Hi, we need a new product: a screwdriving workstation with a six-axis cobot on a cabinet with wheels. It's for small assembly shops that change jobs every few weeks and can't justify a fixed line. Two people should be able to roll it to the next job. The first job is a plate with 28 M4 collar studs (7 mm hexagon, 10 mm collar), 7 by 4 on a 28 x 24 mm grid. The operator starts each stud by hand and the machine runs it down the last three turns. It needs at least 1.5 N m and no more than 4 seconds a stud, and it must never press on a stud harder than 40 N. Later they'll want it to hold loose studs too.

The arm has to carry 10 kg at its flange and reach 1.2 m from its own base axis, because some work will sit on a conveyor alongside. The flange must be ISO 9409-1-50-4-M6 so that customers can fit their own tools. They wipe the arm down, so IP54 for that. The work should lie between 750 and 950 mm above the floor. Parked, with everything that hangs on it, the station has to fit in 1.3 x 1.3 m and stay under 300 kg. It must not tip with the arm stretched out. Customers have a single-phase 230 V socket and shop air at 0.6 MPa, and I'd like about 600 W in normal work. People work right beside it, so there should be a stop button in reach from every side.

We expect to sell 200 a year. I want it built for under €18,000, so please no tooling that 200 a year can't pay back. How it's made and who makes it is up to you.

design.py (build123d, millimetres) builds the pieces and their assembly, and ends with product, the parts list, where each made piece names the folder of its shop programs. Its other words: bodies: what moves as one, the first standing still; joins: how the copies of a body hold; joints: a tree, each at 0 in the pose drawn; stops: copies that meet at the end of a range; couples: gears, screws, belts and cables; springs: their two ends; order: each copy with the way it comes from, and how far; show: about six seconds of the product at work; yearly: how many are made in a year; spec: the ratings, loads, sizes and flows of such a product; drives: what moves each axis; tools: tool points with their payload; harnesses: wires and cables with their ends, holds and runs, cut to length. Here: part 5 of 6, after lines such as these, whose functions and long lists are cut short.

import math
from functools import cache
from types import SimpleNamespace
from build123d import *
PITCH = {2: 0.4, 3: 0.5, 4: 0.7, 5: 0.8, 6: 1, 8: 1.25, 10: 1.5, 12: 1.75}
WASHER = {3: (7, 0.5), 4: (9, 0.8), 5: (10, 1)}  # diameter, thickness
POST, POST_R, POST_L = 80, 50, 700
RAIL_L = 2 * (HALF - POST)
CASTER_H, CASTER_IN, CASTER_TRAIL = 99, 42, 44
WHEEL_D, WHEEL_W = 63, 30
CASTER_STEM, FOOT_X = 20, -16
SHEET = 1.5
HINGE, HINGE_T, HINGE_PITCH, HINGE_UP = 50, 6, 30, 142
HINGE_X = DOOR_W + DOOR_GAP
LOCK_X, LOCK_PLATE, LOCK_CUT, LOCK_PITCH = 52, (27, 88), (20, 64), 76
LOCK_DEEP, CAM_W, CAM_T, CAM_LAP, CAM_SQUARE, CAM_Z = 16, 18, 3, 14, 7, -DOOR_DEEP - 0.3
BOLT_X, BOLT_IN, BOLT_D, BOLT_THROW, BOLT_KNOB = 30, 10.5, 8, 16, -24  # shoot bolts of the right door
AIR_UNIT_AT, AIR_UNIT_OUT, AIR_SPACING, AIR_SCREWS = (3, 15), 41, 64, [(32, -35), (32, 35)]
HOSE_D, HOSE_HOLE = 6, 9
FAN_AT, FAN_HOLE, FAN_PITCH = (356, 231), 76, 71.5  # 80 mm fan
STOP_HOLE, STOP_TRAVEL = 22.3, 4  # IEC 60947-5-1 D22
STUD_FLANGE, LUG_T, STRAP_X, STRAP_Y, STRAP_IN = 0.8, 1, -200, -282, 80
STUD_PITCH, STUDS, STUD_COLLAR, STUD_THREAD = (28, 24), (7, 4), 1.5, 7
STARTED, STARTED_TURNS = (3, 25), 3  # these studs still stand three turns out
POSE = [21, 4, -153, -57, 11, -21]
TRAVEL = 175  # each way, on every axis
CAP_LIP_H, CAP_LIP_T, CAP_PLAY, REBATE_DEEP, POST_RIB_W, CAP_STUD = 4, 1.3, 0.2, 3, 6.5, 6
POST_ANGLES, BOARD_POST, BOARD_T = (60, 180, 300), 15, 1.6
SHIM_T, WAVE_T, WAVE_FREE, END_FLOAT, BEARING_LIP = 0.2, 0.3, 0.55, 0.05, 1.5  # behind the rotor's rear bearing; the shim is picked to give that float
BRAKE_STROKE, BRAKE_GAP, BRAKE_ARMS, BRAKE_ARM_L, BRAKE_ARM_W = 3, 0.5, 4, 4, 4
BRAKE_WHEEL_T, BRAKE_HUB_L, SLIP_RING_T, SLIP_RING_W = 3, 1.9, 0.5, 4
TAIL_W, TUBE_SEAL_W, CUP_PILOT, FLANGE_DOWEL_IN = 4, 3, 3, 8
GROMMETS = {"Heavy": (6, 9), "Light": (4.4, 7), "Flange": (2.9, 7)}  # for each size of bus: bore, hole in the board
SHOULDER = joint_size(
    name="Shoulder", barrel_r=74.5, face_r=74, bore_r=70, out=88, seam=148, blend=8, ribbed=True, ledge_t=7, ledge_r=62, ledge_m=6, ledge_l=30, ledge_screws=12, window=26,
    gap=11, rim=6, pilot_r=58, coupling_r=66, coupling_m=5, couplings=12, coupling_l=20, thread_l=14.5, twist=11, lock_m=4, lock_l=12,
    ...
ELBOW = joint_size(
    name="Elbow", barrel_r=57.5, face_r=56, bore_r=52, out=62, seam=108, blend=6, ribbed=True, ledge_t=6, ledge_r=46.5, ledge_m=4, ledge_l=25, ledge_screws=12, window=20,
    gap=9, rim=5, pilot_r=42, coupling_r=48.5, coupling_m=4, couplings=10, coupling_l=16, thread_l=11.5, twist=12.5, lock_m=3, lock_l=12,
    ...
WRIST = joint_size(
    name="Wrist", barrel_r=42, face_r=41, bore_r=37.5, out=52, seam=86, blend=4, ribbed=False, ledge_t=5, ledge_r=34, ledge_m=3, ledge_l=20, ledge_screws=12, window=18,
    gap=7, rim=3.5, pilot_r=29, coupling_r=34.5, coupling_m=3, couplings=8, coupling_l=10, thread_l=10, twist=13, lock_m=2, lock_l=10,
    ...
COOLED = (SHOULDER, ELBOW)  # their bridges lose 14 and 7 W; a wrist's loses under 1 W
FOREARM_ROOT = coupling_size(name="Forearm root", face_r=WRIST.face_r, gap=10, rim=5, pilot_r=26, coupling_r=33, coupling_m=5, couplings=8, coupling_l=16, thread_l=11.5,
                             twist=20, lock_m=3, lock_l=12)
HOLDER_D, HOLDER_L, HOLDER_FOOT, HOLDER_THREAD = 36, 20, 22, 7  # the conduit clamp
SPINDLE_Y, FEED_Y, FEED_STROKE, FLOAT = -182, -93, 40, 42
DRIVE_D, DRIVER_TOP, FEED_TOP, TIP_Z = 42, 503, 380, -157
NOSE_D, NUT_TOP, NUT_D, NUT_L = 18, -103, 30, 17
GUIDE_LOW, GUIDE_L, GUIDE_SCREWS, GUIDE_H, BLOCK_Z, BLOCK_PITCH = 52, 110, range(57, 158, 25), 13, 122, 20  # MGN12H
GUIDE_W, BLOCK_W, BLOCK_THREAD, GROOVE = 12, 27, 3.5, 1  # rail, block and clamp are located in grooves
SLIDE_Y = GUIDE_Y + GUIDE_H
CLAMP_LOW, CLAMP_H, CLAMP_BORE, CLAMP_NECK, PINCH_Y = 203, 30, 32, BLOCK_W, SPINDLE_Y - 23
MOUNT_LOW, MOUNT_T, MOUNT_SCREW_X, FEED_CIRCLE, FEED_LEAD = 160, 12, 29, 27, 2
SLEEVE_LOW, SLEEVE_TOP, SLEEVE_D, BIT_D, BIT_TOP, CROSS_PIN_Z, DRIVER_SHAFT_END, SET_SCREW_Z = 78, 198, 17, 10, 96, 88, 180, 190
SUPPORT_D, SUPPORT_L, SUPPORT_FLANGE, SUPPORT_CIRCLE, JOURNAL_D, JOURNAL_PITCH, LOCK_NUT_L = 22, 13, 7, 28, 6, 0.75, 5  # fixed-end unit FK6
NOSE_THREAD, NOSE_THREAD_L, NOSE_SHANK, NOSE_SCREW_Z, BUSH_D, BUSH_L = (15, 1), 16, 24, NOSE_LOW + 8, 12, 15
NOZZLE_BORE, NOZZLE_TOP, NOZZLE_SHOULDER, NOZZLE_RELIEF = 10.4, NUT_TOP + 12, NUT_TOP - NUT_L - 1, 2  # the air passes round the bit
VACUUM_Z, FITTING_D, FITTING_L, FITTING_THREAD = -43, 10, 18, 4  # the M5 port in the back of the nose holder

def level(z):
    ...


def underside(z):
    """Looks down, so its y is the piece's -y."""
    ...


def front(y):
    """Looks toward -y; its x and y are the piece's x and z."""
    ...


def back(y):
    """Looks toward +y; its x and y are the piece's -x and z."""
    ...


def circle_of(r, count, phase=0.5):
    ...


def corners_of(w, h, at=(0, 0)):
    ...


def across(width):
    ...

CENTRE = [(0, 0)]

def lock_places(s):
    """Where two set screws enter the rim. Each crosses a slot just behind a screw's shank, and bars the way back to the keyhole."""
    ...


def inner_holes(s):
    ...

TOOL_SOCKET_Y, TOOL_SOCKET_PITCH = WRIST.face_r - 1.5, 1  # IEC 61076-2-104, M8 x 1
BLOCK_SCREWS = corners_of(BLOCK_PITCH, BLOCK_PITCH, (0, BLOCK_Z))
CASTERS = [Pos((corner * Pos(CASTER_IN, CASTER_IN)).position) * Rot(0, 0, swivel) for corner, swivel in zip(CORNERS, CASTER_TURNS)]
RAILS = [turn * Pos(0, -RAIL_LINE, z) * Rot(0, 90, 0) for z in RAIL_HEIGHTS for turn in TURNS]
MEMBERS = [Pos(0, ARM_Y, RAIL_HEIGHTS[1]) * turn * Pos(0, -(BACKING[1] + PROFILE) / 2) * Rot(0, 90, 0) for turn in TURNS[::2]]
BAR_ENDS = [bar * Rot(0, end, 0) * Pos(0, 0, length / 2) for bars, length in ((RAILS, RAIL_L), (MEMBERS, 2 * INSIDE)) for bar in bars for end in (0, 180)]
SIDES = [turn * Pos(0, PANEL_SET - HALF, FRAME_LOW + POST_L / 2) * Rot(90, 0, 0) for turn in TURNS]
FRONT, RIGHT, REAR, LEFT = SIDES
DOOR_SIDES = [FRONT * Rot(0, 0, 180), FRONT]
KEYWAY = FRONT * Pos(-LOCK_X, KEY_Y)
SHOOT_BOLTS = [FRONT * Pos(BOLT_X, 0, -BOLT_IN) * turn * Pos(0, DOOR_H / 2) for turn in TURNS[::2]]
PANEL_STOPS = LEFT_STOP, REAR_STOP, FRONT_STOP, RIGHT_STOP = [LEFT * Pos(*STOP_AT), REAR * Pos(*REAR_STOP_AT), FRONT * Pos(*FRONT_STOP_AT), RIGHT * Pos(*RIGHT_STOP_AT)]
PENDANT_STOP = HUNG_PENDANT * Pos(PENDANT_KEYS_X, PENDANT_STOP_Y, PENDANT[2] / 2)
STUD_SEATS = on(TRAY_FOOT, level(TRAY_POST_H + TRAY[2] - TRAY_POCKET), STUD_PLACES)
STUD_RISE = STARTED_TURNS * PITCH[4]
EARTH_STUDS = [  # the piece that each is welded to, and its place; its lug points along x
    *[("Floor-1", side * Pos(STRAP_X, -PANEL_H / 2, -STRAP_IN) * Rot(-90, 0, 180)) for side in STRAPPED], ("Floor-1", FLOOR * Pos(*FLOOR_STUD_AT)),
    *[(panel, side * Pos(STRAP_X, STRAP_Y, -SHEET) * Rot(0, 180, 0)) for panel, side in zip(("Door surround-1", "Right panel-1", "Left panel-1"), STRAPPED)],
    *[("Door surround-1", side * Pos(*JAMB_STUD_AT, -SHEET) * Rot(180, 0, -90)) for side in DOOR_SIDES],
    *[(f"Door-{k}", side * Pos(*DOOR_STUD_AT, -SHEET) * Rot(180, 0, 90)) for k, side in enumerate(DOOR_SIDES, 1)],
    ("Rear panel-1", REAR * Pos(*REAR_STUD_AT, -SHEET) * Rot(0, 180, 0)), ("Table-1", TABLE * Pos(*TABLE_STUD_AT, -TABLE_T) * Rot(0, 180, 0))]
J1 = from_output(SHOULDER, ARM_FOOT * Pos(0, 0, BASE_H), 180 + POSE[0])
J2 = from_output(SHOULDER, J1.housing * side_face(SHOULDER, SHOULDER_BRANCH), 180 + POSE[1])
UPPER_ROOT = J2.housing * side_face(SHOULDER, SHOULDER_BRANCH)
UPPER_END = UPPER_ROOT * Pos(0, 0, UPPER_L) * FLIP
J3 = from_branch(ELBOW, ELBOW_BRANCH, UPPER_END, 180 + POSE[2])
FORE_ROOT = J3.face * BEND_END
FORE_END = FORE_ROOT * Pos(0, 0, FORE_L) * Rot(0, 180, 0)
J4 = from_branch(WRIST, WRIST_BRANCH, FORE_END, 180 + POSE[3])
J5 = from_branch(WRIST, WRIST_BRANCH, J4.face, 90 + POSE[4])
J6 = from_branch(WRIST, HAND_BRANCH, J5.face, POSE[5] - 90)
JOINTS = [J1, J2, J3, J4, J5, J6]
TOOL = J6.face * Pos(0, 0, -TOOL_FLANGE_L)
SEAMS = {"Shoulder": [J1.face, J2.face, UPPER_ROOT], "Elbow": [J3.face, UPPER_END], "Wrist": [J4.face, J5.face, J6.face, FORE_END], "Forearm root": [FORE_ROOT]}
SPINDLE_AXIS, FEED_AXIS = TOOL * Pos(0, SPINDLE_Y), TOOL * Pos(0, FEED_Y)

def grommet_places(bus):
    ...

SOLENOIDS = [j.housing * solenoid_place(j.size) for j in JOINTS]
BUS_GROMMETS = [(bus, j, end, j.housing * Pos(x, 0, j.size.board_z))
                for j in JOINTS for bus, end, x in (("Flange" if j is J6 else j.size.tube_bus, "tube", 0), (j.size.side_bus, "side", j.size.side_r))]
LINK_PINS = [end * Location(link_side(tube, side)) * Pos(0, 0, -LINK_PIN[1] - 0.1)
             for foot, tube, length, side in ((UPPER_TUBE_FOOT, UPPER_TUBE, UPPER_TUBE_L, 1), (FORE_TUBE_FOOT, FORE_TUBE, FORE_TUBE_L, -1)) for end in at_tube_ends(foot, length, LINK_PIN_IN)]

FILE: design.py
# ---------------------------------------------------------------- Bill of pieces

ORANGE, WHITE, CREAM, BLACK, BRIGHT = "#ff8c14 paint", "#e4e6e1 paint", "#dcd9c8 paint", "black plastic", "aluminium"
ANODISED_BLACK = "black anodised"
AL, EXTRUDED, CAST, PLATE, THIN = "aluminium 6061-T6", "aluminium 6063-T6", "aluminium A356", "mild steel S235", "steel DC01"
PIECES = {}


def made(name, material, finish, **more):
    PIECES[name] = {"folder": name.lower().replace(" ", "_"), "material": material, "finish": finish, **more}


def bought(name, sold_as, material=None, finish=None, grams=None, **more):
    PIECES[name] = {"bought": sold_as, **{k: v for k, v in dict(material=material, finish=finish, grams=grams).items() if v}, **more}


def hardened_dowel(name, d, length):
    bought(name, f"hardened straight locating pin with diamond head, {d} m6 x {length}", "hardened steel", "steel", round(0.005 * d * d * length, 1))


def threads(plane, points, m, depth, male=False, pitch=None):
    return [{"male": male, "d": m, "pitch": pitch or PITCH[m], "from": list(plane.from_local_coords((*p, 0))), "to": list(plane.from_local_coords((*p, -depth)))} for p in points]


for name in ("Corner post", "Rail", "Cross member"):
    made(name, EXTRUDED, BRIGHT)
for name in ("Door surround", "Right panel", "Rear panel", "Left panel", "Service cover", "Door", "Catch ledge", "Air recess", "Square recess", "Pendant hook"):
    made(name, THIN, WHITE)
for name in ("Tray", "Tray post", "Backplate", "Nose holder", "Slide plate", "Driver clamp", "Nut arm", "Feed mount"):
    made(name, AL, BRIGHT)
for name in ("Base", "Socket block", "Tool flange", "Nose guard"):
    made(name, AL, ANODISED_BLACK)
for name in ("Shoulder housing", "Elbow housing", "Wrist housing", "Hand housing", "Elbow bend"):
    made(name, CAST, ORANGE)
for name in ("Shoulder fitting", "Elbow fitting", "Forearm root fitting", "Forearm fitting", "Upper arm tube", "Forearm tube"):
    made(name, AL, ORANGE)
for name in ("Shroud", "Shroud cheek", "Shroud cover", "Chin plate"):
    made(name, "aluminium 5052-H32", WHITE)
made("Table", PLATE, "#dddcd6 paint")
made("Backing plate", PLATE, "zinc steel")
made("Caster plate", PLATE, WHITE)
made("Floor", PLATE, WHITE)
made("Electrical panel", "galvanised steel DX51D", "zinc steel")
made("Tool board", "FR4", "green plastic")
made("Adapter", AL, WHITE)
made("Forearm root band", "rubber NBR", "black rubber")
made("Wrist stay", PLATE, "black paint")
made("Head stay", PLATE, "black paint")
made("Nose", "stainless steel 303", "stainless steel", threads=threads(underside(NUT_TOP), CENTRE, NOSE_THREAD[0], NOSE_THREAD_L, pitch=NOSE_THREAD[1]))
made("Nozzle", "stainless steel 303", "stainless steel", threads=threads(level(NOZZLE_TOP), CENTRE, NOSE_THREAD[0], NOZZLE_TOP - NOZZLE_SHOULDER - NOZZLE_RELIEF, True, NOSE_THREAD[1]))
made("Nose nut", AL, "#4a3530 anodised", threads=threads(level(0), CENTRE, NOSE_THREAD[0], NUT_L, pitch=NOSE_THREAD[1]))
made("Spindle sleeve", "steel C45", "blackened steel")
made("Bit holder", "alloy steel 42CrMo4", "steel")
made("Bit spring", "spring steel", "steel")

# All screws in the arm and the head, and the caster stems, go in with medium threadlocker, which is not listed as a join
for name, size in {"Backing bolt": "ISO4762 M8x55", "Post screw": "ISO10642 M8x25", "Table screw": "ISO10642 M6x18", "Panel screw": "ISO7380 M6x12", "Hinge screw": "ISO10642 M5x14",
                   "Hinge nut": "ISO4032 M5", "Handle nut": "ISO4032 M4", "Small screw": "ISO7380 M3x6", "Unit screw": "ISO7380 M5x8", "Fixing screw": "ISO7380 M4x8",
                   "Fan screw": "ISO7380 M4x10", "Small clinch nut": "CLINCH M3", "Panel clinch nut": "CLINCH M4", "Floor clinch nut": "CLINCH M5", "Backing washer": "ISO7089 M8",
                   "Nose screw": "ISO4026 M4x5", "Bit magnet": "MAGNET 6x5", "Heat block screw": "ISO4762 M3x10", "Board dowel": "ISO2338 3x24", "Board screw": "ISO7380 M3x8", "Chin screw": "ISO7380 M4x10",
                   "Earth stud": "STUD M4x10", "Tray screw": "ISO4762 M4x40", "Base dowel": "ISO2338 8x20", "Socket block screw": "ISO4762 M4x20", "Socket screw": "ISO4762 M3x8",
                   "Solenoid screw": "ISO4762 M2x6", "Tool board screw": "ISO7380 M3x6", "Adapter screw": "ISO4762 M6x16", "Adapter dowel": "ISO2338 6x14",
                   "Guide screw": "ISO4762 M3x10", "Slide screw": "ISO4762 M3x10", "Clamp screw": "ISO4762 M4x16", "Pinch screw": "ISO4762 M5x30",
                   "Mount screw": "ISO4762 M5x25", "Feed motor screw": "ISO4762 M3x18", "Set screw": "ISO4026 M4x4", "Cross pin": "ISO2338 4x18", "Shroud screw": "ISO7380 M4x8",
                   "Feed bearing screw": "ISO4762 M3x10", "Foot dowel": "ISO2338 4x28", "Link pin": "ISO2338 4x8", "Cover screw": "ISO7380 M4x8", "Cover clinch nut": "CLINCH M4", "Cam screw": "ISO7380 M5x8",
                   "Stay screw": "ISO7380 M4x8", "Stay clinch nut": "CLINCH M4", "Conduit clamp screw": "ISO7380 M5x8"}.items():
    bought(name, size, finish="stainless steel" if name in ("Post screw", "Table screw", "Hinge screw", "Shroud screw", "Tray screw") else None)
for name, size in {"Base bolt": "ISO4762 M10x45", "Cap screw": "ISO4762 M3x8", "Foot screw": "ISO4762 M5x30", "Guard screw": "ISO7380 M4x10"}.items():
    bought(name, size, finish="blackened steel")

CASTER = "levelling swivel caster, 63 mm wheel, M12 stem, 500 kg"
bought("Caster stem", CASTER, "steel", "blackened steel", 170, threads=threads(level(CASTER_H + CASTER_STEM), CENTRE, 12, CASTER_STEM, True))
bought("Caster body", CASTER, "aluminium", CREAM, 640)
bought("Caster wheel", CASTER, "PA6", BLACK, 100)
bought("Caster foot", CASTER, "steel", BLACK, 230)
bought("Caster thumbwheel", CASTER, "PA6", "#a3241c plastic", 25)
AIR_SET = "filter regulator lubricator G1/4 with gauge and push-in fittings, 0.05 to 0.85 MPa"  # set to 0.5 MPa; the lubricator is left dry, as the ejector wants clean air
bought("Air unit", AIR_SET, "aluminium", CREAM, 720, threads=threads(underside(-AIR_UNIT_OUT), AIR_SCREWS, 5, 7))
for name, finish, grams in (("Sight glass", BLACK, 5), ("Air knob", "#77787a plastic", 30), ("Air drain", BLACK, 15), ("Gauge", BLACK, 50), ("Gauge dial", "white plastic", 3),
                            ("Air inlet", "#1f3f9a plastic", 15), ("Air elbow", "dark grey plastic", 20)):
    bought(name, AIR_SET, "PA6", finish, grams)
bought("Ejector", "vacuum ejector with 24 V 1 W solenoid valve, filter, silencer and vacuum switch, 1 mm nozzle, -85 kPa, 35 l/min, 6 mm push-in ports, M8 plug", "PBT-GF30", "grey plastic", 110)
bought("Hose grommet", f"grommet, bore {HOSE_D}, for a {HOSE_HOLE} mm hole in {SHEET} mm sheet", "silicone", "black rubber", 0.4)
bought("Nose fitting", "straight push-in fitting M5 for 6 mm hose, round body, with sealing ring", "brass", "nickel", 4, threads=threads(level(0), CENTRE, 5, FITTING_THREAD, True))
bought("Anchor", "notched anchor for a central profile fastener, slot 8, head along the slot", "steel", "zinc steel", 10)
bought("Cross anchor", "notched anchor for a central profile fastener, slot 8, head turned 90 degrees", "steel", "zinc steel", 10)
bought("Barrel nut", "cross bush 12 x 25, M8, for a central profile fastener", "steel", "blackened steel", 13, threads=threads(front(-18), CENTRE, 8, 14.5))
bought("Anchor screw", "cone point set screw M8 x 16, 45H", "steel", "blackened steel", 4, threads=threads(level(16.5), CENTRE, 8, 12.5, True))
bought("T-nut", "T-slot nut M6, slot 8", "steel", "zinc steel", 11, threads=threads(level(-1), CENTRE, 6, 9))
bought("Hinge frame leaf", "die-cast butt hinge 50 x 50", "zinc", "black paint", 45)
bought("Hinge door leaf", "die-cast butt hinge 50 x 50", "zinc", "black paint", 40)
LOCK = "flush cam lock 27 x 88 with key, quarter turn, with detents"
bought("Flush lock", LOCK, "zinc", "#8d908f paint", 100, threads=threads(level(0), [(0, y) for y in across(LOCK_PITCH)], 4, 7, True))
bought("Lock barrel", LOCK, "zinc", "chrome", 9, threads=threads(underside(CAM_Z - CAM_T), CENTRE, 5, 10))
bought("Lock cam", "flat cam 66 x 3 for a cam lock, square 7", "steel", "zinc steel", 30)
for name, grams in (("Bolt case", 45), ("Shoot bolt", 24)):
    bought(name, "weld-on shoot bolt 8 mm, 16 mm throw, with a ball detent at each end", "steel", "zinc steel", grams)
bought("Flush pull", "flush door pull 22 x 68 with finger lip", "PA6-GF30", BLACK, 14, threads=threads(level(0), [(0, y) for y in across(LOCK_PITCH)], 4, 7, True))
bought("Magnetic catch", "magnetic door catch 20 N", "ABS", "white plastic", 25)
STOP_UNIT = "emergency stop switch 22 mm, latching, two NC contacts 24 V 3 A"
bought("Stop switch", STOP_UNIT, "PA6", "#f2c80f plastic", 35, threads=threads(level(0), CENTRE, 22, 14, True, 1.5))
bought("Stop mushroom", STOP_UNIT, "PA6", "#c0281e plastic", 12)
bought("Stop nut", "lock nut M22 x 1.5", "PA6", BLACK, 2, threads=threads(level(0), CENTRE, 22, 5, pitch=1.5))
bought("Fan", "filter fan 80 x 25, 24 V 2 W", "PBT-GF30", BLACK, 85, threads=threads(level(0), corners_of(FAN_PITCH, FAN_PITCH), 4, 25))
bought("Arm controller", "cobot control box 230 V, 48 V 25 A output, with fuse, brake resistor, three two-channel stop inputs, two of them each with two M12 sockets in series, a two-channel enabling input and pendant socket", "steel", "dark grey paint", 20000)
bought("Driver controller", "tightening and feed controller 230 V, 36 V 150 W output, two RS-485 servo channels, with fuse", "steel", "dark grey paint", 2400)
bought("DIN rail", "DIN rail 35 x 7.5 x 340", "steel", "zinc steel", 125)
bought("Breaker", "main switch and circuit breaker, two poles, 230 V C10, DIN rail clip", "PA6", "white plastic", 220)
bought("Terminal block", "distribution terminal block L, N, PE, 24 A, DIN rail clip", "PA6", "grey plastic", 140)
bought("Power supply", "power supply 230 V to 24 V 30 W, DIN rail clip", "PC", "grey plastic", 130)
bought("Earth weld stud", "earthing weld stud M4 x 10, flange 12", "steel", "steel", 1, threads=threads(level(10), CENTRE, 4, 10 - STUD_FLANGE, True))
bought("Earth nut", "lock nut M4 with captive toothed washer", "steel", "zinc steel", 1, threads=threads(underside(0), CENTRE, 4, 3.2))
bought("Caster nut", "hexagon weld nut DIN 929 M12", "steel", "steel", 14, threads=threads(underside(0), CENTRE, 12, 10))
bought("Cable clip", "self-adhesive cable clip, 6.5 mm", "PA6", "white plastic", 1.5)

bought("Base earth screw", "earthing screw M5 x 10, serrated under the head", "steel", "zinc steel", 3, threads=threads(level(0), CENTRE, 5, 10, True))
PENDANT_PAIR = "circular connector M23, twelve poles, panel socket with M20 thread and lead"
bought("Pendant socket", PENDANT_PAIR, "zinc", "chrome", 35, threads=threads(level(0), CENTRE, 20, 10, True, 1.5))
bought("Pendant plug", PENDANT_PAIR, "zinc", "chrome", 85)
PENDANT_UNIT = "teach pendant 24 V 12 W, 12 inch touch screen, power, start and reset keys, two-channel three-position enabling switch, latching emergency stop switch with two NC contacts"
for name, material, finish, grams in (("Pendant", "PC-ABS", "dark grey plastic", 1620), ("Pendant screen", "glass", BLACK, 170), ("Pendant mushroom", "PA6", "#c0281e plastic", 12)):
    bought(name, PENDANT_UNIT, material, finish, grams)
bought("Socket bit", "slim nut setter 7 mm, 10 mm across, hexagon shank ISO 1173 C 6.3", "hardened steel", "steel", 10)
bought("Mains inlet", "IEC C14 mains inlet 250 V 10 A with two-pole main switch", "PA6", BLACK, 28)
for name in ("Arm cable gland", "Tool cable gland"):
    bought(name, "cable gland M20 x 1.5" + ", three-hole insert" * name.startswith("Tool"), "PA6", BLACK, 9, threads=threads(level(0), CENTRE, 20, 15, True, 1.5))
bought("Gland nut", "lock nut M20 x 1.5", "PA6", BLACK, 2, threads=threads(level(0), CENTRE, 20, 5, pitch=1.5))
bought("Collar stud", "hexagon collar stud M4", "steel", "blackened steel", 4, threads=threads(level(0), CENTRE, 4, STUD_THREAD, True))
BASE_PAIR = "circular connector 20 mm, five poles, 30 A, bayonet, socket with leads"
bought("Base socket", BASE_PAIR, "zinc", "chrome", 40)
bought("Base plug", BASE_PAIR, "zinc", "chrome", 90)
bought("Tool socket", "M8 panel socket, eight poles", "brass", "chrome", 7, threads=threads(level(0), CENTRE, 8, 8, True, TOOL_SOCKET_PITCH))
for bus, (bore, hole) in GROMMETS.items():
    bought(bus + " bus grommet", f"split strain relief grommet, bore {bore}, for a {hole} mm hole", "silicone", "black rubber", 0.3)
bought("Upper arm clip", "adhesive snap-in cable clip, 6 mm, for curved walls", "PA6", "white plastic", 1.5)
bought("Forearm clip", "adhesive snap-in cable clip, 4.4 mm, for curved walls", "PA6", "white plastic", 1.5)
bought("Encoder reader", "dual magnetic encoder read head, 3.3 V, SPI", "PBT-GF30", BLACK, 1)
bought("Shoulder tie", "double-loop cable tie 5 x 550", "PA6", BLACK, 4)
bought("Upper arm tie", "double-loop cable tie 5 x 450", "PA6", BLACK, 3)
bought("Forearm tie", "double-loop cable tie 5 x 400", "PA6", BLACK, 3)
bought("Conduit clamp", "hinged swivel clamp for corrugated conduit NW 23, with M5 insert", "PA6", BLACK, 12, threads=threads(Plane.ZY.offset(HOLDER_FOOT), CENTRE, 5, HOLDER_THREAD))
bought("Port plug", "snap-in blanking plug for a 19 mm hole", "PA6", "dark grey plastic", 0.8)
bought("Window plug", "snap-in blanking plug for a 13 x 21 cut-out", "PA6", BLACK, 0.8)
bought("Nose bush", "plain bearing bush 10 x 12 x 15", "sintered bronze", "bronze", 4)
bought("Guide rail", "linear guide MGN12H, 110 long", "hardened steel", "steel", 80)
bought("Guide block", "linear guide MGN12H, 110 long", "hardened steel", "steel", 54, threads=threads(back(SLIDE_Y), BLOCK_SCREWS, 3, BLOCK_THREAD))
FEED_MOTOR = "servo gear motor 36 V 40 W, 0.2 N m, 1800 rpm, with built-in positioning drive (RS-485), encoder and brake"
bought("Feed motor", FEED_MOTOR, "aluminium", BLACK, 480, threads=threads(underside(MOUNT_LOW + MOUNT_T), circle_of(FEED_CIRCLE / 2, 4), 3, 8))
bought("Feed motor shaft", FEED_MOTOR, "steel", "steel", 10)
bought("Feed coupling", "flexible beam coupling with clamp hubs 6 x 6, 14 x 24", "aluminium", BRIGHT, 8)
for name, grams in (("Feed bearing outer", 55), ("Feed bearing inner", 9)):
    bought(name, "fixed-end support unit FK6, two angular contact ball bearings, 1 kN thrust each way", "bearing steel", "blackened steel", grams)
bought("Feed lock nut", "bearing lock nut M6 x 0.75 with set piece", "steel", "blackened steel", 4, threads=threads(level(0), CENTRE, JOURNAL_D, LOCK_NUT_L, pitch=JOURNAL_PITCH))
bought("Ball screw", "ball screw 8 x 2 with flange nut", "hardened steel", "steel", 55, threads=threads(level(1 - SUPPORT_L), CENTRE, JOURNAL_D, LOCK_NUT_L + 3, True, JOURNAL_PITCH))
bought("Ball nut", "ball screw 8 x 2 with flange nut", "hardened steel", "steel", 36)
DRIVER = "servo screwdriver 36 V 100 W with built-in drive (RS-485), planetary gear motor, 2 N m tightening, 1000 rpm running free"
bought("Driver", DRIVER, "aluminium", BLACK, 760)
bought("Driver shaft", DRIVER, "steel", "steel", 22)
DRIVE_PAIR = "circular connector M12, eight poles, 60 V 2 A"
bought("Drive socket", DRIVE_PAIR, "brass", "chrome", 8, threads=threads(level(0), CENTRE, 12, 6, True, 1))
bought("Drive plug", DRIVE_PAIR, "PA6", BLACK, 12)
PIECES["Driver"]["threads"] = threads(level(DRIVER_TOP), CENTRE, 12, 8, pitch=1)
PIECES["Feed motor"]["threads"] += threads(level(FEED_TOP), CENTRE, 12, 8, pitch=1)

for s in (SHOULDER, ELBOW, WRIST):
    n, g = s.name + " ", s.grams
    for name in ("gear case", "motor case"):
        made(n + name, AL, BRIGHT)
    made(n + "rear plate", "aluminium 7075-T6", BRIGHT)
    made(n + "cable tube", "stainless steel 304", "stainless steel")
    made(n + "encoder hub", "stainless steel 303", "stainless steel")
    made(n + "output flange", "aluminium 7075-T6", ANODISED_BLACK)
    made(n + "rotor shaft", "alloy steel 42CrMo4", "steel")
    made(n + "brake wheel", "steel C45", "blackened steel")
    made(n + "cap", "ABS", BLACK)
    made(n + "cap gasket", "foam", "black rubber")
    made(n + "seam ring", "acetal (POM)", BLACK)
    made(n + "band", "rubber NBR", "black rubber")
    made(n + "board", "FR4", "green plastic")
    # Bearing, cup set and motor have catalogue outlines; their bores and bolt circles are ordered to this drawing
    roller = f"sealed crossed roller bearing {s.roller_bore} x {s.roller_d} x {s.roller_w}"
    bought(n + "roller bearing outer", roller, "bearing steel", "steel", g["outer"])
    bought(n + "roller bearing inner", roller, "bearing steel", "steel", g["inner"])
    gear = f"strain wave reducer, cup set, size {s.gear}, {s.ratio}:1"
    bought(n + "circular spline", gear, "steel", "steel", g["spline"])
    bought(n + "flexspline", gear, "steel", "steel", g["cup"], threads=threads(underside(0), inner_holes(s), s.inner_m, s.boss_t))
    bought(n + "wave generator", gear, "steel", "steel", g["cam"])
    motor = f"frameless servo motor {s.stator_d} x {s.stator_l}, 48 V, {s.motor}"
    bought(n + "stator", motor, "steel", "copper", g["stator"])
    bought(n + "rotor", motor, "steel", "nickel", g["rotor"])
    bought(n + "ball bearing inner", "BEARING " + s.ball)
    bought(n + "ball bearing outer", "BEARING " + s.ball)
    washer = "%g x %g" % s.washer
    bought(n + "shim", f"shim ring {washer}, from a set of 0.1 to 0.4 in steps of 0.025", "steel", "steel", 0.2)
    bought(n + "wave washer", f"bearing preload wave washer {washer} x {WAVE_T}, {s.preload} N", "spring steel", "steel", 0.3, flexible=True)
    bought(n + "lip seal", f"shaft seal G {s.ball_bore} x {s.seal_d} x {s.seal_w}", "rubber NBR", "black rubber", 2)
    bought(n + "tube seal", f"shaft seal G {s.tube_d} x {s.tube_seal_d} x {TUBE_SEAL_W}", "rubber NBR", "black rubber", 1)
    for ring in ("inner", "outer"):
        bought(n + "tube bearing " + ring, f"sealed thin ball bearing {s.tail}-2RS, {s.tube_d} x {s.tail_d} x {TAIL_W}", "bearing steel", "steel", 2)
    brake = f"spring-applied locking solenoid {' x '.join(map(str, s.solenoid))}, 48 V 2 W holding, {BRAKE_STROKE} mm stroke in 4 ms, hardened {s.bolt_d} mm bolt"
    bought(n + "brake solenoid", brake, "steel", "zinc steel", g["solenoid"])
    bought(n + "brake pin", brake, "hardened steel", "steel", g["bolt"])
    bought(n + "motor encoder ring", f"magnetic encoder ring, bore {s.register_d}", "ferrite", "dark grey plastic", 3)
    bought(n + "tolerance ring", f"torque-limiting tolerance ring {s.ball_bore} x {SLIP_RING_W}, slips at {s.slip} N m", "spring steel", "steel", 0.6, flexible=True)
    bought(n + "grommet", f"silicone sleeve grommet for a {s.lead_hole - 0.5} mm hole", "silicone", "black rubber", 0.2)
    bought(n + "output encoder ring", f"absolute magnetic encoder ring, bore {s.tube_d}", "ferrite", "dark grey plastic", 1.2)
    bought(n + "board post", f"hexagon standoff M3 x {BOARD_POST}, stud 12", "brass", "nickel", 2, threads=threads(level(0), CENTRE, 3, 12, True) + threads(level(BOARD_POST), CENTRE, 3, 8))
    bought(n + "cap post", f"hexagon standoff M3 x {s.cap_post}, stud {CAP_STUD}", "steel", "zinc steel", round(0.15 * s.cap_post, 1),
           threads=threads(level(0), CENTRE, 3, CAP_STUD, True) + threads(level(s.cap_post), CENTRE, 3, 8))
    for name, m, length in (("flange screw", s.inner_m, s.inner_l), ("bearing screw", s.ring_m, s.outer_l), ("spline screw", s.ring_m, s.spline_l), ("housing screw", s.ledge_m, s.ledge_l)):
        bought(n + name, f"ISO4762 M{m}x{length} 12.9")
    hardened_dowel(n + "flange dowel", s.inner_m, s.inner_dowel_l)
    hardened_dowel(n + "spline dowel", s.ring_m, s.spline_dowel_l)

for s in COOLED:
    made(s.name + " heat block", AL, BRIGHT)
    made(s.name + " gap pad", "silicone", "grey rubber")

for s in (SHOULDER, ELBOW, WRIST, FOREARM_ROOT):
    m = s.coupling_m
    bought(s.name + " coupling screw", f"hexagon screw M{m} x {s.coupling_l} with captive hardened washer, class 10.9", "steel", "blackened steel", {3: 0.9, 4: 2.4, 5: 4.3}[m],
           threads=threads(level(0), CENTRE, m, s.coupling_l - WASHER[m][1], True))
    bought(s.name + " lock screw", f"ISO4026 M{s.lock_m}x{s.lock_l}")


# ---------------------------------------------------------------- Bodies, joins and joints


def copies(name, count=1, first=1):
    return [f"{name}-{k}" for k in range(first, first + count)]


def batch(name, count, index):
    """The index-th set of that many copies."""
    return copies(name, count, index * count + 1)


def single(*names):
    return [name + "-1" for name in names]


def earthing(piece, name):
    return [f"{name}-{k}" for k, (other, _) in enumerate(EARTH_STUDS, 1) if other == piece]


def spot(frame, x=0, y=0, z=0):
    return [round(v, 4) for v in (frame * Pos(x, y, z)).position]


def way(frame, x=0, y=0, z=0):
    return [round(v, 7) for v in ((frame * Pos(x, y, z)).position - frame.position).normalized()]


LINKS = ["frame", "shoulder", "upper arm", "forearm", "wrist 1", "wrist 2", "head"]
SHELLS = [*copies("Shoulder housing", 2), "Elbow housing-1", *copies("Wrist housing", 2), "Hand housing-1"]
for k, j in enumerate(JOINTS):
    j.name, j.number, j.shell = f"J{k + 1}", k, SHELLS[k]
    j.index = [other.size for other in JOINTS[:k]].count(j.size)
    j.output_link, j.housing_link = LINKS[k : k + 2][:: j.sense]


def parts(j, *roles):
    """The copies that play those roles in a joint; a capital letter marks a piece that all sizes share."""
    s = j.size
    counts = {"flange screw": len(inner_holes(s)), "bearing screw": s.ring_screws, "spline screw": s.spline_screws, "housing screw": s.ledge_screws,
              "ball bearing inner": 2, "ball bearing outer": 2, "board post": 3, "cap post": 3, "Cap screw": 3, "Solenoid screw": 2, "Board screw": 3, "Board dowel": 2, "Heat block screw": 2}
    return [c for role in roles for c in (batch(role, counts.get(role, 1), j.number) if role[0].isupper() else batch(f"{s.name} {role}", counts.get(role, 1), j.index))]


def seam(s, index, link, seat, rim):
    """A keyhole coupling: the copy that its screws stand in, the copy with the keyholes, and its small parts."""
    return SimpleNamespace(size=s, face=SEAMS[s.name][index], link=link, seat=seat, rim=rim, band=f"{s.name} band-{index + 1}",
                           screws=batch(s.name + " coupling screw", s.couplings, index), locks=batch(s.name + " lock screw", 2, index))


def bus_grommet(j, end):
    bus, place = next((bus, place) for bus, joint, other, place in BUS_GROMMETS if joint is j and other == end)
    return f"{bus} bus grommet-{grommet_places(bus).index(place) + 1}"


COUPLINGS = {  # by the group that is twisted on there
    "J1": seam(SHOULDER, 0, "frame", "Base-1", "Shoulder output flange-1"),
    "J2": seam(SHOULDER, 1, "shoulder", J1.shell, "Shoulder output flange-2"),
    "upper arm": seam(SHOULDER, 2, "upper arm", J2.shell, "Shoulder fitting-1"),
    "J3": seam(ELBOW, 1, "upper arm", J3.shell, "Elbow fitting-1"),
    "bend": seam(ELBOW, 0, "forearm", "Elbow bend-1", "Elbow output flange-1"),
    "forearm": seam(FOREARM_ROOT, 0, "forearm", "Elbow bend-1", "Forearm root fitting-1"),
    "J4": seam(WRIST, 3, "forearm", J4.shell, "Forearm fitting-1"),
    "J5": seam(WRIST, 0, "wrist 1", J5.shell, "Wrist output flange-1"),
    "J6": seam(WRIST, 1, "wrist 2", J6.shell, "Wrist output flange-2"),
    "tool flange": seam(WRIST, 2, "head", "Tool flange-1", "Wrist output flange-3"),
}
FITTINGS = single("Shoulder fitting", "Elbow fitting", "Forearm root fitting", "Forearm fitting")
LINK_CLIPS = copies("Upper arm clip", 2) + copies("Forearm clip", 2)
BODIES = {link: [] for link in LINKS}
BODIES["upper arm"] += [*single("Upper arm tube", "Shoulder tie", "Upper arm tie"), *FITTINGS[:2], *LINK_CLIPS[:2], *batch("Link pin", 2, 0)]
BODIES["forearm"] += [*single("Elbow bend", "Forearm tube", "Forearm tie"), *FITTINGS[2:], *LINK_CLIPS[2:], *batch("Link pin", 2, 1)]
BODIES["head"] += [*single("Tool flange", "Tool board", "Tool socket", "Adapter", "Adapter dowel", "Backplate", "Nose holder", "Nose guard", "Nose", "Nose nut", "Nose screw", "Guide rail", "Feed mount",
                           "Feed motor", "Feed bearing outer", "Shroud", "Shroud cheek", "Shroud cover"), "Drive socket-2", "Drive plug-2", *copies("Tool board screw", 2), *copies("Adapter screw", 4),
                   *copies("Foot screw", 4), *copies("Foot dowel", 2), *copies("Guard screw", 2), *copies("Guide screw", 5), *copies("Mount screw", 2),
                   *copies("Feed motor screw", 4), *copies("Feed bearing screw", 4), *copies("Shroud screw", 4),
                   *single("Nozzle", "Nose bush", "Nose fitting", "Window plug", "Chin plate"), *copies("Port plug", 2), *copies("Chin screw", 2), "Hose grommet-2", *copies("Stay clinch nut", 2)]
STAYS = single("Wrist stay", "Head stay")
for k, (link, stay) in enumerate(zip(LINKS[-2:], STAYS)):
    BODIES[link] += [stay, f"Conduit clamp-{k + 1}", f"Conduit clamp screw-{k + 1}", *batch("Stay screw", 2, k)]
BODIES["slide"] = [*single("Guide block", "Slide plate", "Driver clamp", "Nut arm", "Ball nut", "Pinch screw", "Driver", "Drive socket", "Drive plug"), *copies("Slide screw", 6), *copies("Clamp screw", 6)]
BODIES["feed screw"] = single("Feed motor shaft", "Feed coupling", "Ball screw", "Feed bearing inner", "Feed lock nut")
BODIES["spindle"] = single("Driver shaft", "Spindle sleeve", "Set screw", "Bit spring")
BODIES["bit"] = single("Bit holder", "Bit magnet", "Socket bit", "Cross pin")

JOINS = [[*single(a, b), how] for a, b, how in (
    ("Catch ledge", "Door surround", "weld"),  # spot welds
    ("Air recess", "Right panel", "weld"), ("Square recess", "Right panel", "weld"), ("Shroud cover", "Shroud", "weld"), ("Shroud cheek", "Shroud", "weld"), ("Shroud cover", "Shroud cheek", "weld"),  # TIG
    ("Breaker", "DIN rail", "clamp"), ("Terminal block", "DIN rail", "clamp"), ("Power supply", "DIN rail", "clamp"),
    ("Shoulder fitting", "Upper arm tube", "glue"), ("Elbow fitting", "Upper arm tube", "glue"), ("Forearm root fitting", "Forearm tube", "glue"), ("Forearm fitting", "Forearm tube", "glue"),  # structural epoxy
    ("Upper arm tie", "Upper arm tube", "tie"), ("Forearm tie", "Forearm tube", "tie"),
    ("Adapter dowel", "Adapter", "press"), ("Nose bush", "Nose holder", "press"), ("Cross pin", "Bit holder", "press"), ("Bit magnet", "Bit holder", "glue"), ("Socket bit", "Bit magnet", "magnet"),
    ("Earth stud", "Electrical panel", "press"),
    ("Cable clip", "Electrical panel", "glue"), ("Pendant", "Pendant hook", "rests"), ("Window plug", "Shroud", "snap"), ("Port plug", "Shroud cheek", "snap"),
    ("Feed coupling", "Ball screw", "clamp"), ("Feed coupling", "Feed motor shaft", "clamp"), ("Driver clamp", "Driver", "clamp"))]
JOINS += [["Catch ledge-2", "Door surround-1", "weld"], ["Port plug-2", "Shroud-1", "snap"], ["Shoulder tie-1", J2.shell, "tie"], *[[c, "Door-2", "weld"] for c in copies("Bolt case", 2)]]
JOINS += [[c, seat, "press"] for name, seat in (("Base dowel", "Table-1"), ("Foot dowel", "Backplate-1")) for c in copies(name, 2)]
for fitting, pin, clip in zip(FITTINGS, copies("Link pin", 4), LINK_CLIPS):
    JOINS += [[pin, fitting, "press"], [clip, fitting, "glue"]]
for c in COUPLINGS.values():
    BODIES[c.link] += [c.band, *c.screws, *c.locks]
    JOINS.append([c.band, c.rim, "press"])
JOINS += [[nut, sheet, "press"] for sheet, nuts in (("Catch ledge-1", copies("Small clinch nut", 4)), ("Rear panel-1", copies("Small clinch nut", 2, 5) + batch("Cover clinch nut", 6, 0)),
                                                    ("Left panel-1", batch("Cover clinch nut", 6, 1)), ("Electrical panel-1", copies("Panel clinch nut", 8)), ("Floor-1", copies("Floor clinch nut", 4)),
                                                    ("Shroud cover-1", copies("Stay clinch nut", 2))) for nut in nuts]
JOINS += [["Hose grommet-1", "Air recess-1", "press"], ["Hose grommet-2", "Shroud cover-1", "press"]]
JOINS += [[piece, f"Earth weld stud-{k}", "weld"] for k, (piece, _) in enumerate(EARTH_STUDS, 1)] + [[f"Caster nut-{k}", f"Caster plate-{k}", "weld"] for k in range(1, 5)]
MOTIONS, COUPLES, DRIVES, STOPS = [], [], [], []


def motion(name, kind, parent, child, frame, axis=(0, 0, 1), **more):
    MOTIONS.append({"name": name, "type": kind, "on": parent, "moves": child, "at": spot(frame), "axis": way(frame, *axis), **more})


for j, angle, solenoid in zip(JOINTS, POSE, SOLENOIDS):
    s, rotor, pin, grommets = j.size, j.name + " rotor", j.name + " brake", [bus_grommet(j, end) for end in ("tube", "side")]
    BODIES[j.housing_link] += [j.shell, *grommets, *parts(j, "gear case", "motor case", "rear plate", "cap", "cap gasket", "grommet", "seam ring", "board", "roller bearing outer", "circular spline", "stator", "ball bearing outer",
                                                          "lip seal", "board post", "cap post", "bearing screw", "spline screw", "spline dowel", "housing screw", "brake solenoid", "Solenoid screw", "Encoder reader", "Cap screw",
                                                          "shim", "wave washer", "Board dowel", "Board screw")]
    if s in COOLED:
        BODIES[j.housing_link] += parts(j, "heat block", "gap pad", "Heat block screw")
        JOINS.append([*parts(j, "gap pad", "heat block"), "glue"])  # the pad is self-adhesive; the block stands on thermal paste
    BODIES[j.output_link] += parts(j, "output flange", "cable tube", "tube bearing inner", "roller bearing inner", "flexspline", "output encoder ring", "flange screw", "flange dowel")
    BODIES[rotor] = parts(j, "rotor shaft", "rotor", "wave generator", "tube seal", "tolerance ring", "brake wheel", "encoder hub", "tube bearing outer", "motor encoder ring", "ball bearing inner")
    BODIES[pin] = parts(j, "brake pin")
    for role, seat, how in (("stator", "motor case", "glue"), ("rotor", "rotor shaft", "glue"), ("wave generator", "rotor shaft", "glue"),
                            ("tolerance ring", "rotor shaft", "press"), ("brake wheel", "tolerance ring", "press"), ("grommet", "rear plate", "press"),
                            ("ball bearing inner", "rotor shaft", "press"), ("lip seal", "motor case", "press"), ("tube seal", "wave generator", "press"),
                            ("encoder hub", "rotor shaft", "glue"), ("motor encoder ring", "encoder hub", "glue"), ("tube bearing outer", "encoder hub", "press"),
                            ("flange dowel", "output flange", "press"), ("spline dowel", "gear case", "press"), ("Board dowel", "rear plate", "press"),
                            ("cable tube", "output flange", "glue"), ("output encoder ring", "cable tube", "glue"), ("Encoder reader", "board", "solder")):
        JOINS += [[c, *parts(j, seat), how] for c in parts(j, role)]
    JOINS += [[parts(j, "ball bearing outer")[0], *parts(j, "motor case"), "press"], [*parts(j, "seam ring"), j.shell, "press"]]
    JOINS += [[*parts(j, "cap gasket"), j.shell, "glue"], *[[c, *parts(j, "board"), "press"] for c in grommets]]
    # The arm's own limits. The table and the tall head allow less: each taught path must keep clear of them
    motion(j.name, "hinge", *LINKS[j.number : j.number + 2], j.housing * Pos(0, 0, s.out), range=[-TRAVEL - angle, TRAVEL - angle])
    motion(rotor, "hinge", j.housing_link, rotor, j.housing * Pos(0, 0, s.stator_z))
    motion(pin, "slide", j.housing_link, pin, solenoid, (-1, 0, 0), range=[0, BRAKE_STROKE])
    COUPLES.append({"follows": rotor, "drive": j.name, "ratio": j.sense * s.ratio, "between": parts(j, "wave generator", "flexspline"), "unit": True})
    DRIVES.append({"joint": j.name, "by": parts(j, "stator", "rotor"), "rated": s.rated, "peak": s.peak, "speed": s.speed, "brake": True})
    DRIVES.append({"joint": pin, "by": parts(j, "brake solenoid", "brake pin"), "rated": 1.5, "peak": 4, "speed": 750})  # the coil only pulls; the unit's own spring drops the bolt

motion("feed", "slide", "head", "slide", TOOL * Pos(0, SLIDE_Y, BLOCK_Z), (0, 0, -1), range=[0, FEED_STROKE])
motion("feed screw", "hinge", "head", "feed screw", FEED_AXIS)
motion("spindle", "hinge", "slide", "spindle", SPINDLE_AXIS * Pos(0, 0, CLAMP_LOW), (0, 0, -1))
motion("bit float", "slide", "spindle", "bit", SPINDLE_AXIS * Pos(0, 0, CROSS_PIN_Z), range=[0, FLOAT])
COUPLES.append({"follows": "feed screw", "drive": "feed", "ratio": 360 / FEED_LEAD, "between": single("Ball screw", "Ball nut"), "unit": True})
DRIVES.append({"joint": "feed", "by": single("Feed motor", "Feed motor shaft"), "rated": 150, "peak": 400, "speed": 60, "brake": True})
DRIVES.append({"joint": "spindle", "by": single("Driver", "Driver shaft"), "rated": 2, "peak": 2, "speed": 6000})  # it runs down at full speed and tightens slowly
STOPS += [{"joint": "feed", "at": at, "between": single("Driver clamp", "Backplate")} for at in (0, FEED_STROKE)]
STOPS += [{"joint": "bit float", "at": at, "between": single("Cross pin", "Spindle sleeve")} for at in (0, FLOAT)]

for k in STARTED:
    BODIES[f"stud {k}"] = [f"Collar stud-{k}"]
    motion(f"stud {k}", "screw", "frame", f"stud {k}", STUD_SEATS[k - 1], (0, 0, -1), pitch=PITCH[4], range=[round(360 * (STUD_RISE - STUD_THREAD) / PITCH[4]) - 360, 360 * STARTED_TURNS], comes_out=True)

# The key frees the left door; behind it a hand draws the two bolts of the right one
UNLOCKED = {"lock": 90}
UNBOLTED = {**UNLOCKED, "left door": 90, "top bolt": BOLT_THROW, "bottom bolt": BOLT_THROW}
for k, (door, fittings, after) in enumerate((("left door", ["Flush lock-1"], UNLOCKED), ("right door", ["Flush pull-1", *copies("Bolt case", 2)], UNBOLTED))):
    BODIES[door] = [f"Door-{k + 1}", *fittings, *earthing(f"Door-{k + 1}", "Earth weld stud"), *earthing(f"Door-{k + 1}", "Earth nut"),
                    *batch("Handle nut", 2, k), *batch("Hinge door leaf", 2, k), *batch("Hinge screw", 4, k), *batch("Hinge nut", 4, k)]
    motion(door, "hinge", "frame", door, DOOR_SIDES[k] * Pos(HINGE_X, 0, HINGE_T), (0, 1, 0), range=[0, 180], after=after, holds_by=[f"Magnetic catch-{k + 1}", f"Door-{k + 1}"])
    STOPS += [{"joint": door, "at": 0, "between": [f"Door-{k + 1}", f"Magnetic catch-{k + 1}"]}, {"joint": door, "at": 180, "between": [f"Hinge door leaf-{2 * k + 1}", f"Hinge frame leaf-{2 * k + 1}"]}]
BODIES["lock"] = single("Lock barrel", "Lock cam", "Cam screw")
motion("lock", "hinge", "left door", "lock", KEYWAY, (0, 0, -1), range=[0, 90], holds_by=single("Flush lock", "Lock barrel"))
STOPS += [{"joint": "lock", "at": at, "between": single("Lock barrel", "Flush lock")} for at in (0, 90)]
for k, (bolt, place) in enumerate(zip(("top bolt", "bottom bolt"), SHOOT_BOLTS), 1):
    BODIES[bolt] = [f"Shoot bolt-{k}"]
    motion(bolt, "slide", "right door", bolt, place * Pos(0, BOLT_KNOB), (0, -1, 0), range=[0, BOLT_THROW], holds_by=[f"Bolt case-{k}", f"Shoot bolt-{k}"])
    STOPS += [{"joint": bolt, "at": at, "between": [f"Shoot bolt-{k}", f"Bolt case-{k}"]} for at in (0, BOLT_THROW)]
for name, place, case, mushroom in (("stop button", LEFT_STOP, "Stop switch-1", "Stop mushroom-1"), ("rear stop button", REAR_STOP, "Stop switch-2", "Stop mushroom-2"),
                                    ("front stop button", FRONT_STOP, "Stop switch-3", "Stop mushroom-3"), ("right stop button", RIGHT_STOP, "Stop switch-4", "Stop mushroom-4"),
                                    ("pendant stop button", PENDANT_STOP, "Pendant-1", "Pendant mushroom-1")):
    BODIES[name] = [mushroom]
    motion(name, "slide", "frame", name, place, (0, 0, -1), range=[0, STOP_TRAVEL], holds_by=[case, mushroom])
    STOPS += [{"joint": name, "at": at, "between": [mushroom, case]} for at in (0, STOP_TRAVEL)]
for k, caster in enumerate(CASTERS, 1):
    # Before the arm works, the thumbwheel screws the foot down and lifts the wheel; both are listed with the caster's body
    BODIES[f"caster {k}"] = [f"Caster body-{k}", f"Caster thumbwheel-{k}", f"Caster foot-{k}"]
    BODIES[f"wheel {k}"] = [f"Caster wheel-{k}"]
    motion(f"caster {k}", "hinge", "frame", f"caster {k}", caster * Pos(0, 0, CASTER_H - 10))
    motion(f"wheel {k}", "hinge", f"caster {k}", f"wheel {k}", caster * Pos(CASTER_TRAIL, 0, WHEEL_D / 2), (0, 1, 0))


# ---------------------------------------------------------------- Order of assembly

ABOVE, BELOW = [0, 0, 1], [0, 0, -1]


def put(what, source=None, travel=60, **more):
    return {"put": [what] if isinstance(what, str) else what, **({"from": source, "travel": travel} if source else {}), **more}


def group(name, *steps):
    return {"group": name, "steps": list(steps)}


def twist_on(name, sense):
    """Over the standing screw heads, a twist, the two lock screws, and last the band, which is stretched over the module.
    With the lock screws out and the others eased half a turn, the module twists off again.
    sense: 1 where the keyholes move, -1 where the screws do."""
    c = COUPLINGS[name]
    return [put("@" + name, way(c.face, z=sense), 60, turn={"at": spot(c.face), "axis": way(c.face, z=1), "angle": sense * c.size.twist}),
            *[put(screw, way(c.face * place, z=1), 20) for screw, place in zip(c.locks, lock_places(c.size))], put(c.band, in_place="threaded")]


def stand_screws(name):
    return put(COUPLINGS[name].screws, way(COUPLINGS[name].face, z=1))


def link_group(name, tube, index, faces):
    """Each fitting takes its clip, is bonded into the tube, and is pinned before the epoxy sets."""
    ends = list(zip(range(2 * index, 2 * index + 2), faces))
    return [*[group(f"fitting {k}", put(FITTINGS[k]), put(LINK_CLIPS[k], way(face, z=1))) for k, face in ends],
            group(name, put(tube), *[step for k, face in ends for step in (put(f"@fitting {k}", way(face, z=-1)), put(f"Link pin-{k + 1}", way(LINK_PINS[k], z=1)))])]


def bar_group(name, bar, place, index, nuts=()):
    near, far = batch("Anchor", 2, index) if index < len(RAILS) else batch("Cross anchor", 2, index - len(RAILS))
    return group(name, put(bar), *[put(nut, way(place, z=1), RAIL_L) for nut in nuts], put(batch("Barrel nut", 2, index), way(place, y=-1)), put(near, way(place, z=1)), put(far, way(place, z=-1)))


def draw_up(*bars):
    """Once a bar stands in the frame, its two cone screws pull it tight."""
    return [put(batch("Anchor screw", 2, k), way(BAR_ENDS[2 * k], y=-1), 30) for k in bars]

def joint_groups(j):
    """Rotor, motor, output and gear are built aside and joined to a cartridge, over which the housing goes."""
    n, rear, out, long = j.name, way(j.housing, z=1), way(j.housing, z=-1), j.size.top + 20
    bearings = list(zip(parts(j, "ball bearing inner"), parts(j, "ball bearing outer")))
    out_of_guide = [(j.size.guide_l + 0.5) * v for v in way(SOLENOIDS[j.number], x=1)]
    cooling = ("heat block", "Heat block screw", "gap pad") if j.size in COOLED else ()

    def each(source, *roles):
        return [put(parts(j, role), source, long) for role in roles]

    return [
        group(n + " rotor", put(parts(j, "rotor shaft")), *each(rear, "rotor"), put(list(bearings[0]), out), put(list(bearings[1]), rear)),
        group(n + " hub", put(parts(j, "encoder hub")), put(parts(j, "tube bearing inner", "tube bearing outer"), rear), *each(rear, "motor encoder ring")),
        group(n + " plate", put(parts(j, "rear plate")), *each(rear, "Board dowel")),
        group(n + " motor", put(parts(j, "motor case")), *each(out, "lip seal"), *each(rear, "stator"), put(f"@{n} rotor", rear, long),
              *each(rear, "shim", "wave washer"), put(f"@{n} plate", rear, long),
              *each(rear, "grommet", "board post", "tolerance ring", "brake wheel"), put(f"@{n} hub", rear, long), *each(out, "wave generator", "tube seal")),
        group(n + " output", put(parts(j, "output flange")), *each(rear, "flange dowel", "cable tube")),
        group(n + " shell", put(j.shell), *each(out, "seam ring"), *each(rear, "cap gasket")),
        group(n + " board", put(parts(j, "board")), *each(out, "Encoder reader"), put(bus_grommet(j, "tube"), rear), put(bus_grommet(j, "side"), way(j.housing, x=1))),
        group(n, put(parts(j, "gear case")), *each(rear, "spline dowel"), put(parts(j, "roller bearing outer", "roller bearing inner"), out), *each(out, "bearing screw"),
              put(parts(j, "circular spline", "flexspline"), rear), *each(rear, "spline screw"), put(f"@{n} motor", rear, long),
              put(f"@{n} output", out, long), *each(out, "flange screw"), *each(rear, "output encoder ring"),
              put(f"@{n} shell", rear, long), *each(rear, "housing screw"), put(parts(j, "brake solenoid", "brake pin"), path=[out_of_guide, [60 * v for v in rear]]),
              *each(rear, "Solenoid screw", *cooling), put(f"@{n} board", rear, long), *each(rear, "Board screw", "cap post")),
    ]


def with_steps(groups, *steps):
    groups[-1]["steps"] += steps
    return groups


def earth_steps(piece, source):
    # The nuts are run on at once, and come off again for the lugs
    return [put(earthing(piece, name), source) for name in ("Earth weld stud", "Earth nut")]


def panel_steps(k, what):
    """The panel comes from outside, its screws through the open top."""
    inward = [90 * v for v in way(SIDES[k], z=-1)]
    lower, upper = [[0, 0, 20]], [[0, 0, -20], [v / 2 for v in inward], [0, 0, -50]]  # the upper ones pass under the cross members
    return [put(what, way(SIDES[k], z=1), 200), *[put(batch("Panel screw", 2, row), path=[*start, [2 * v for v in inward], [0, 0, POST_L]]) for row, start in ((k, lower), (k + 4, upper))]]


OUT, IN = way(FRONT, z=1), way(FRONT, z=-1)
RIGHT_OUT, RIGHT_IN = way(RIGHT, z=1), way(RIGHT, z=-1)
HEAD_UP, HEAD_DOWN, HEAD_FRONT, HEAD_BACK, HEAD_SIDE = way(TOOL, z=1), way(TOOL, z=-1), way(TOOL, y=-1), way(TOOL, y=1), way(TOOL, x=1)
CASTER_PARTS = ("Caster stem", "Caster body", "Caster wheel", "Caster foot", "Caster thumbwheel")
ORDER = [
    *[bar_group(f"low rail {k}", f"Rail-{k + 1}", RAILS[k], k, batch("T-nut", 2, k) + batch("T-nut", 2, k + 8)) for k in range(4)],
    *[bar_group(f"top rail {k}", f"Rail-{k + 5}", RAILS[k + 4], k + 4, [f"T-nut-{2 * k + 9}", f"T-nut-{k + 25}", f"T-nut-{2 * k + 10}", *(copies("T-nut", 4, 33) if SIDES[k] is REAR else ())]) for k in range(4)],
    *[bar_group(f"member {k}", f"Cross member-{k + 1}", MEMBERS[k], k + 8) for k in range(2)],
    group("bridge", put("Backing plate-1"), put("@member 0", OUT), put("@member 1", IN), *[put(batch(name, 3, k), source, 80) for k, source in enumerate((OUT, IN)) for name in ("Backing washer", "Backing bolt")],
          put("@top rail 1", OUT, RAIL_L), put("@top rail 3", OUT, RAIL_L), *draw_up(8, 9)),
    group("electrics", put("Electrical panel-1"), put([*copies("Panel clinch nut", 8), "Earth stud-1"], IN),
          put("Driver controller-1", OUT), put("Ejector-1", OUT), put("DIN rail-1", OUT), *[put(unit, RIGHT_OUT, 450) for unit in single("Breaker", "Terminal block", "Power supply")],
          put([*copies("Fixing screw", 8), f"Earth nut-{len(EARTH_STUDS) + 1}", "Cable clip-1"], OUT, 100)),
    *[group(f"caster plate {k}", put(f"Caster plate-{k}"), put(f"Caster nut-{k}", ABOVE)) for k in range(1, 5)],
    group("floor", put("Floor-1"), put(copies("Floor clinch nut", 4), BELOW), *earth_steps("Floor-1", ABOVE)),
    put("Corner post-1"), put("@low rail 0", BELOW), put("Corner post-2", ABOVE), put("@low rail 1", BELOW), put("Corner post-3", ABOVE), put("@low rail 2", BELOW),
    put("Corner post-4", ABOVE), put("@low rail 3", BELOW), *draw_up(0, 1, 2, 3), *[put(f"@caster plate {k}", BELOW) for k in range(1, 5)], put(copies("Post screw", 12, 9), BELOW),
    *[put([f"{part}-{k + 1}" for part in CASTER_PARTS], BELOW) for k in range(4)],
    put("@floor", ABOVE, POST_L), *[put(batch("Panel screw", 2, k + 8), way(SIDES[k], z=-1), 30) for k in range(4)],
    put("Arm controller-1", ABOVE, POST_L), put(copies("Unit screw", 4, 3), ABOVE, POST_L),
    put(["T-nut-29", "T-nut-31"], ABOVE, POST_L), put(["T-nut-30", "T-nut-32"], ABOVE, POST_L), put("@electrics", ABOVE, POST_L), put(copies("Panel screw", 4, 25), OUT, 30),
    put("@bridge", ABOVE, 120), put("@top rail 0", ABOVE), put("@top rail 2", ABOVE), *draw_up(4, 5, 6, 7),
    group("right panel", put("Right panel-1"), put("Air recess-1", RIGHT_IN), put("Square recess-1", RIGHT_IN), *earth_steps("Right panel-1", RIGHT_IN), put("Hose grommet-1", RIGHT_OUT, 120),
          put([*single("Air unit", "Air knob", "Air drain", "Gauge", "Gauge dial", "Air inlet", "Air elbow"), *copies("Sight glass", 2)], RIGHT_OUT, 120),
          put(copies("Unit screw", 2), RIGHT_IN), put("Fan-1", RIGHT_IN, 100), put(copies("Fan screw", 4), RIGHT_OUT),
          put(["Stop switch-4", "Stop mushroom-4"], RIGHT_OUT), put("Stop nut-4", RIGHT_IN)),
    group("rear panel", put("Rear panel-1"), put(copies("Small clinch nut", 2, 5) + batch("Cover clinch nut", 6, 0), OUT), *earth_steps("Rear panel-1", OUT),
          put("Mains inlet-1", IN), put(single("Pendant socket", "Pendant plug"), IN), put(copies("Small screw", 2, 5), IN), put("Gland nut-3", OUT),
          put(["Stop switch-2", "Stop mushroom-2"], IN), put("Stop nut-2", OUT)),
    group("left panel", put("Left panel-1"), put(batch("Cover clinch nut", 6, 1), RIGHT_OUT), *earth_steps("Left panel-1", RIGHT_OUT),
          put(single("Stop switch", "Stop mushroom"), RIGHT_IN), put("Stop nut-1", RIGHT_OUT)),
    *with_steps([group(f"door {k}", put(f"Door-{k}"), *earth_steps(f"Door-{k}", IN)) for k in (1, 2)],
                *[put([f"Bolt case-{k}", f"Shoot bolt-{k}"], path=[[20 * v for v in way(place, y=-1)], [60 * v for v in IN]]) for k, place in enumerate(SHOOT_BOLTS, 1)]),
    group("ledge", put("Catch ledge-1"), put(copies("Small clinch nut", 4), BELOW)),
    group("surround", put("Door surround-1"), put("@ledge", IN), put("Catch ledge-2", IN), *earth_steps("Door surround-1", IN), put(copies("Magnetic catch", 2), IN), put(copies("Small screw", 4), ABOVE, 40),
          put(["Stop switch-3", "Stop mushroom-3"], OUT), put("Stop nut-3", IN)),
    group("front", put("@door 2"), put("@surround", IN, aside={f"Shoot bolt-{k}": [BOLT_THROW * v for v in way(place, y=-1)] for k, place in enumerate(SHOOT_BOLTS, 1)}), put("@door 1", OUT),
          *[put([f"Hinge frame leaf-{k}", f"Hinge door leaf-{k}"], OUT) for k in range(1, 5)], put(copies("Hinge screw", 16), OUT), put(copies("Hinge nut", 16), IN),
          put(single("Flush lock", "Lock barrel"), OUT), put("Flush pull-1", OUT), put(copies("Handle nut", 4), IN), put("Lock cam-1", IN), put("Cam screw-1", IN)),
    *panel_steps(1, "@right panel"), *panel_steps(2, "@rear panel"), *panel_steps(3, "@left panel"), *panel_steps(0, "@front"),
    group("table", put("Table-1"), *earth_steps("Table-1", BELOW), put([*copies("Base dowel", 2), *single("Arm cable gland", "Tool cable gland")], ABOVE), put(copies("Gland nut", 2), BELOW)),
    put("@table", ABOVE), put(copies("Post screw", 8) + copies("Table screw", 4), ABOVE),
    group("base", put("Base-1"), put("Socket block-1", RIGHT_OUT), put(copies("Socket block screw", 2), BELOW), put(single("Base socket", "Base plug"), RIGHT_OUT),
          put(copies("Socket screw", 4), RIGHT_OUT, 80), put("Base earth screw-1", ABOVE, 80), stand_screws("J1")),
    put("@base", ABOVE), put(copies("Base bolt", 4), ABOVE, 120),
    *with_steps(joint_groups(J1), stand_screws("J2")), *twist_on("J1", 1),
    *with_steps(joint_groups(J2), stand_screws("upper arm")), *twist_on("J2", 1),
    *link_group("upper arm", "Upper arm tube-1", 0, (UPPER_ROOT, UPPER_END)), *twist_on("upper arm", 1),
    *with_steps(joint_groups(J3), stand_screws("J3")), *twist_on("J3", -1),
    group("bend", put("Elbow bend-1"), stand_screws("bend"), stand_screws("forearm")), *twist_on("bend", -1),
    *link_group("forearm", "Forearm tube-1", 1, (FORE_ROOT, FORE_END)), *twist_on("forearm", 1),
    *[step for j in (J4, J5, J6) for step in (*with_steps(joint_groups(j), stand_screws(j.name)), *twist_on(j.name, -1))],
    group("tool flange", put("Tool flange-1"), put("Tool board-1", HEAD_UP), put(copies("Tool board screw", 2), HEAD_UP), put("Tool socket-1", HEAD_BACK), stand_screws("tool flange")),
    *twist_on("tool flange", -1),
    *[put(parts(j, role), way(j.housing, z=1), 70) for j in JOINTS for role in ("cap", "Cap screw")],
    group("nozzle", put("Nozzle-1"), put("Nose nut-1", HEAD_UP)),
    group("nose", put("Nose holder-1"), put("Nose bush-1", HEAD_UP), put("Nose-1", HEAD_DOWN), put("Nose screw-1", way(TOOL, x=-1)), put("Nose fitting-1", HEAD_BACK),
          put("Nose guard-1", HEAD_UP), put(copies("Guard screw", 2), HEAD_UP)),
    group("slide", put("Slide plate-1"), put("Nut arm-1", HEAD_BACK), put(copies("Clamp screw", 2, 5), HEAD_FRONT), put(single("Ball screw", "Ball nut"), HEAD_UP, 260),
          put(copies("Slide screw", 2, 5), HEAD_UP, 160), put("Feed coupling-1", HEAD_UP, 120)),
    group("adapter", put("Adapter-1"), put("Adapter dowel-1", HEAD_UP), put(single("Feed bearing inner", "Feed bearing outer"), HEAD_UP), put(copies("Feed bearing screw", 4), HEAD_UP)),
    group("driver", put("Spindle sleeve-1"), put("Bit holder-1", HEAD_DOWN), put("Bit magnet-1", HEAD_DOWN), put("Cross pin-1", HEAD_FRONT),
          put("Bit spring-1", HEAD_UP, 100), put(single("Driver", "Driver shaft"), HEAD_UP), put("Set screw-1", HEAD_FRONT), put(single("Drive socket", "Drive plug"), HEAD_UP)),
    group("feed", put("Feed mount-1"), put(single("Feed motor", "Feed motor shaft"), HEAD_UP), put(copies("Feed motor screw", 4), HEAD_DOWN), put(["Drive socket-2", "Drive plug-2"], HEAD_UP)),
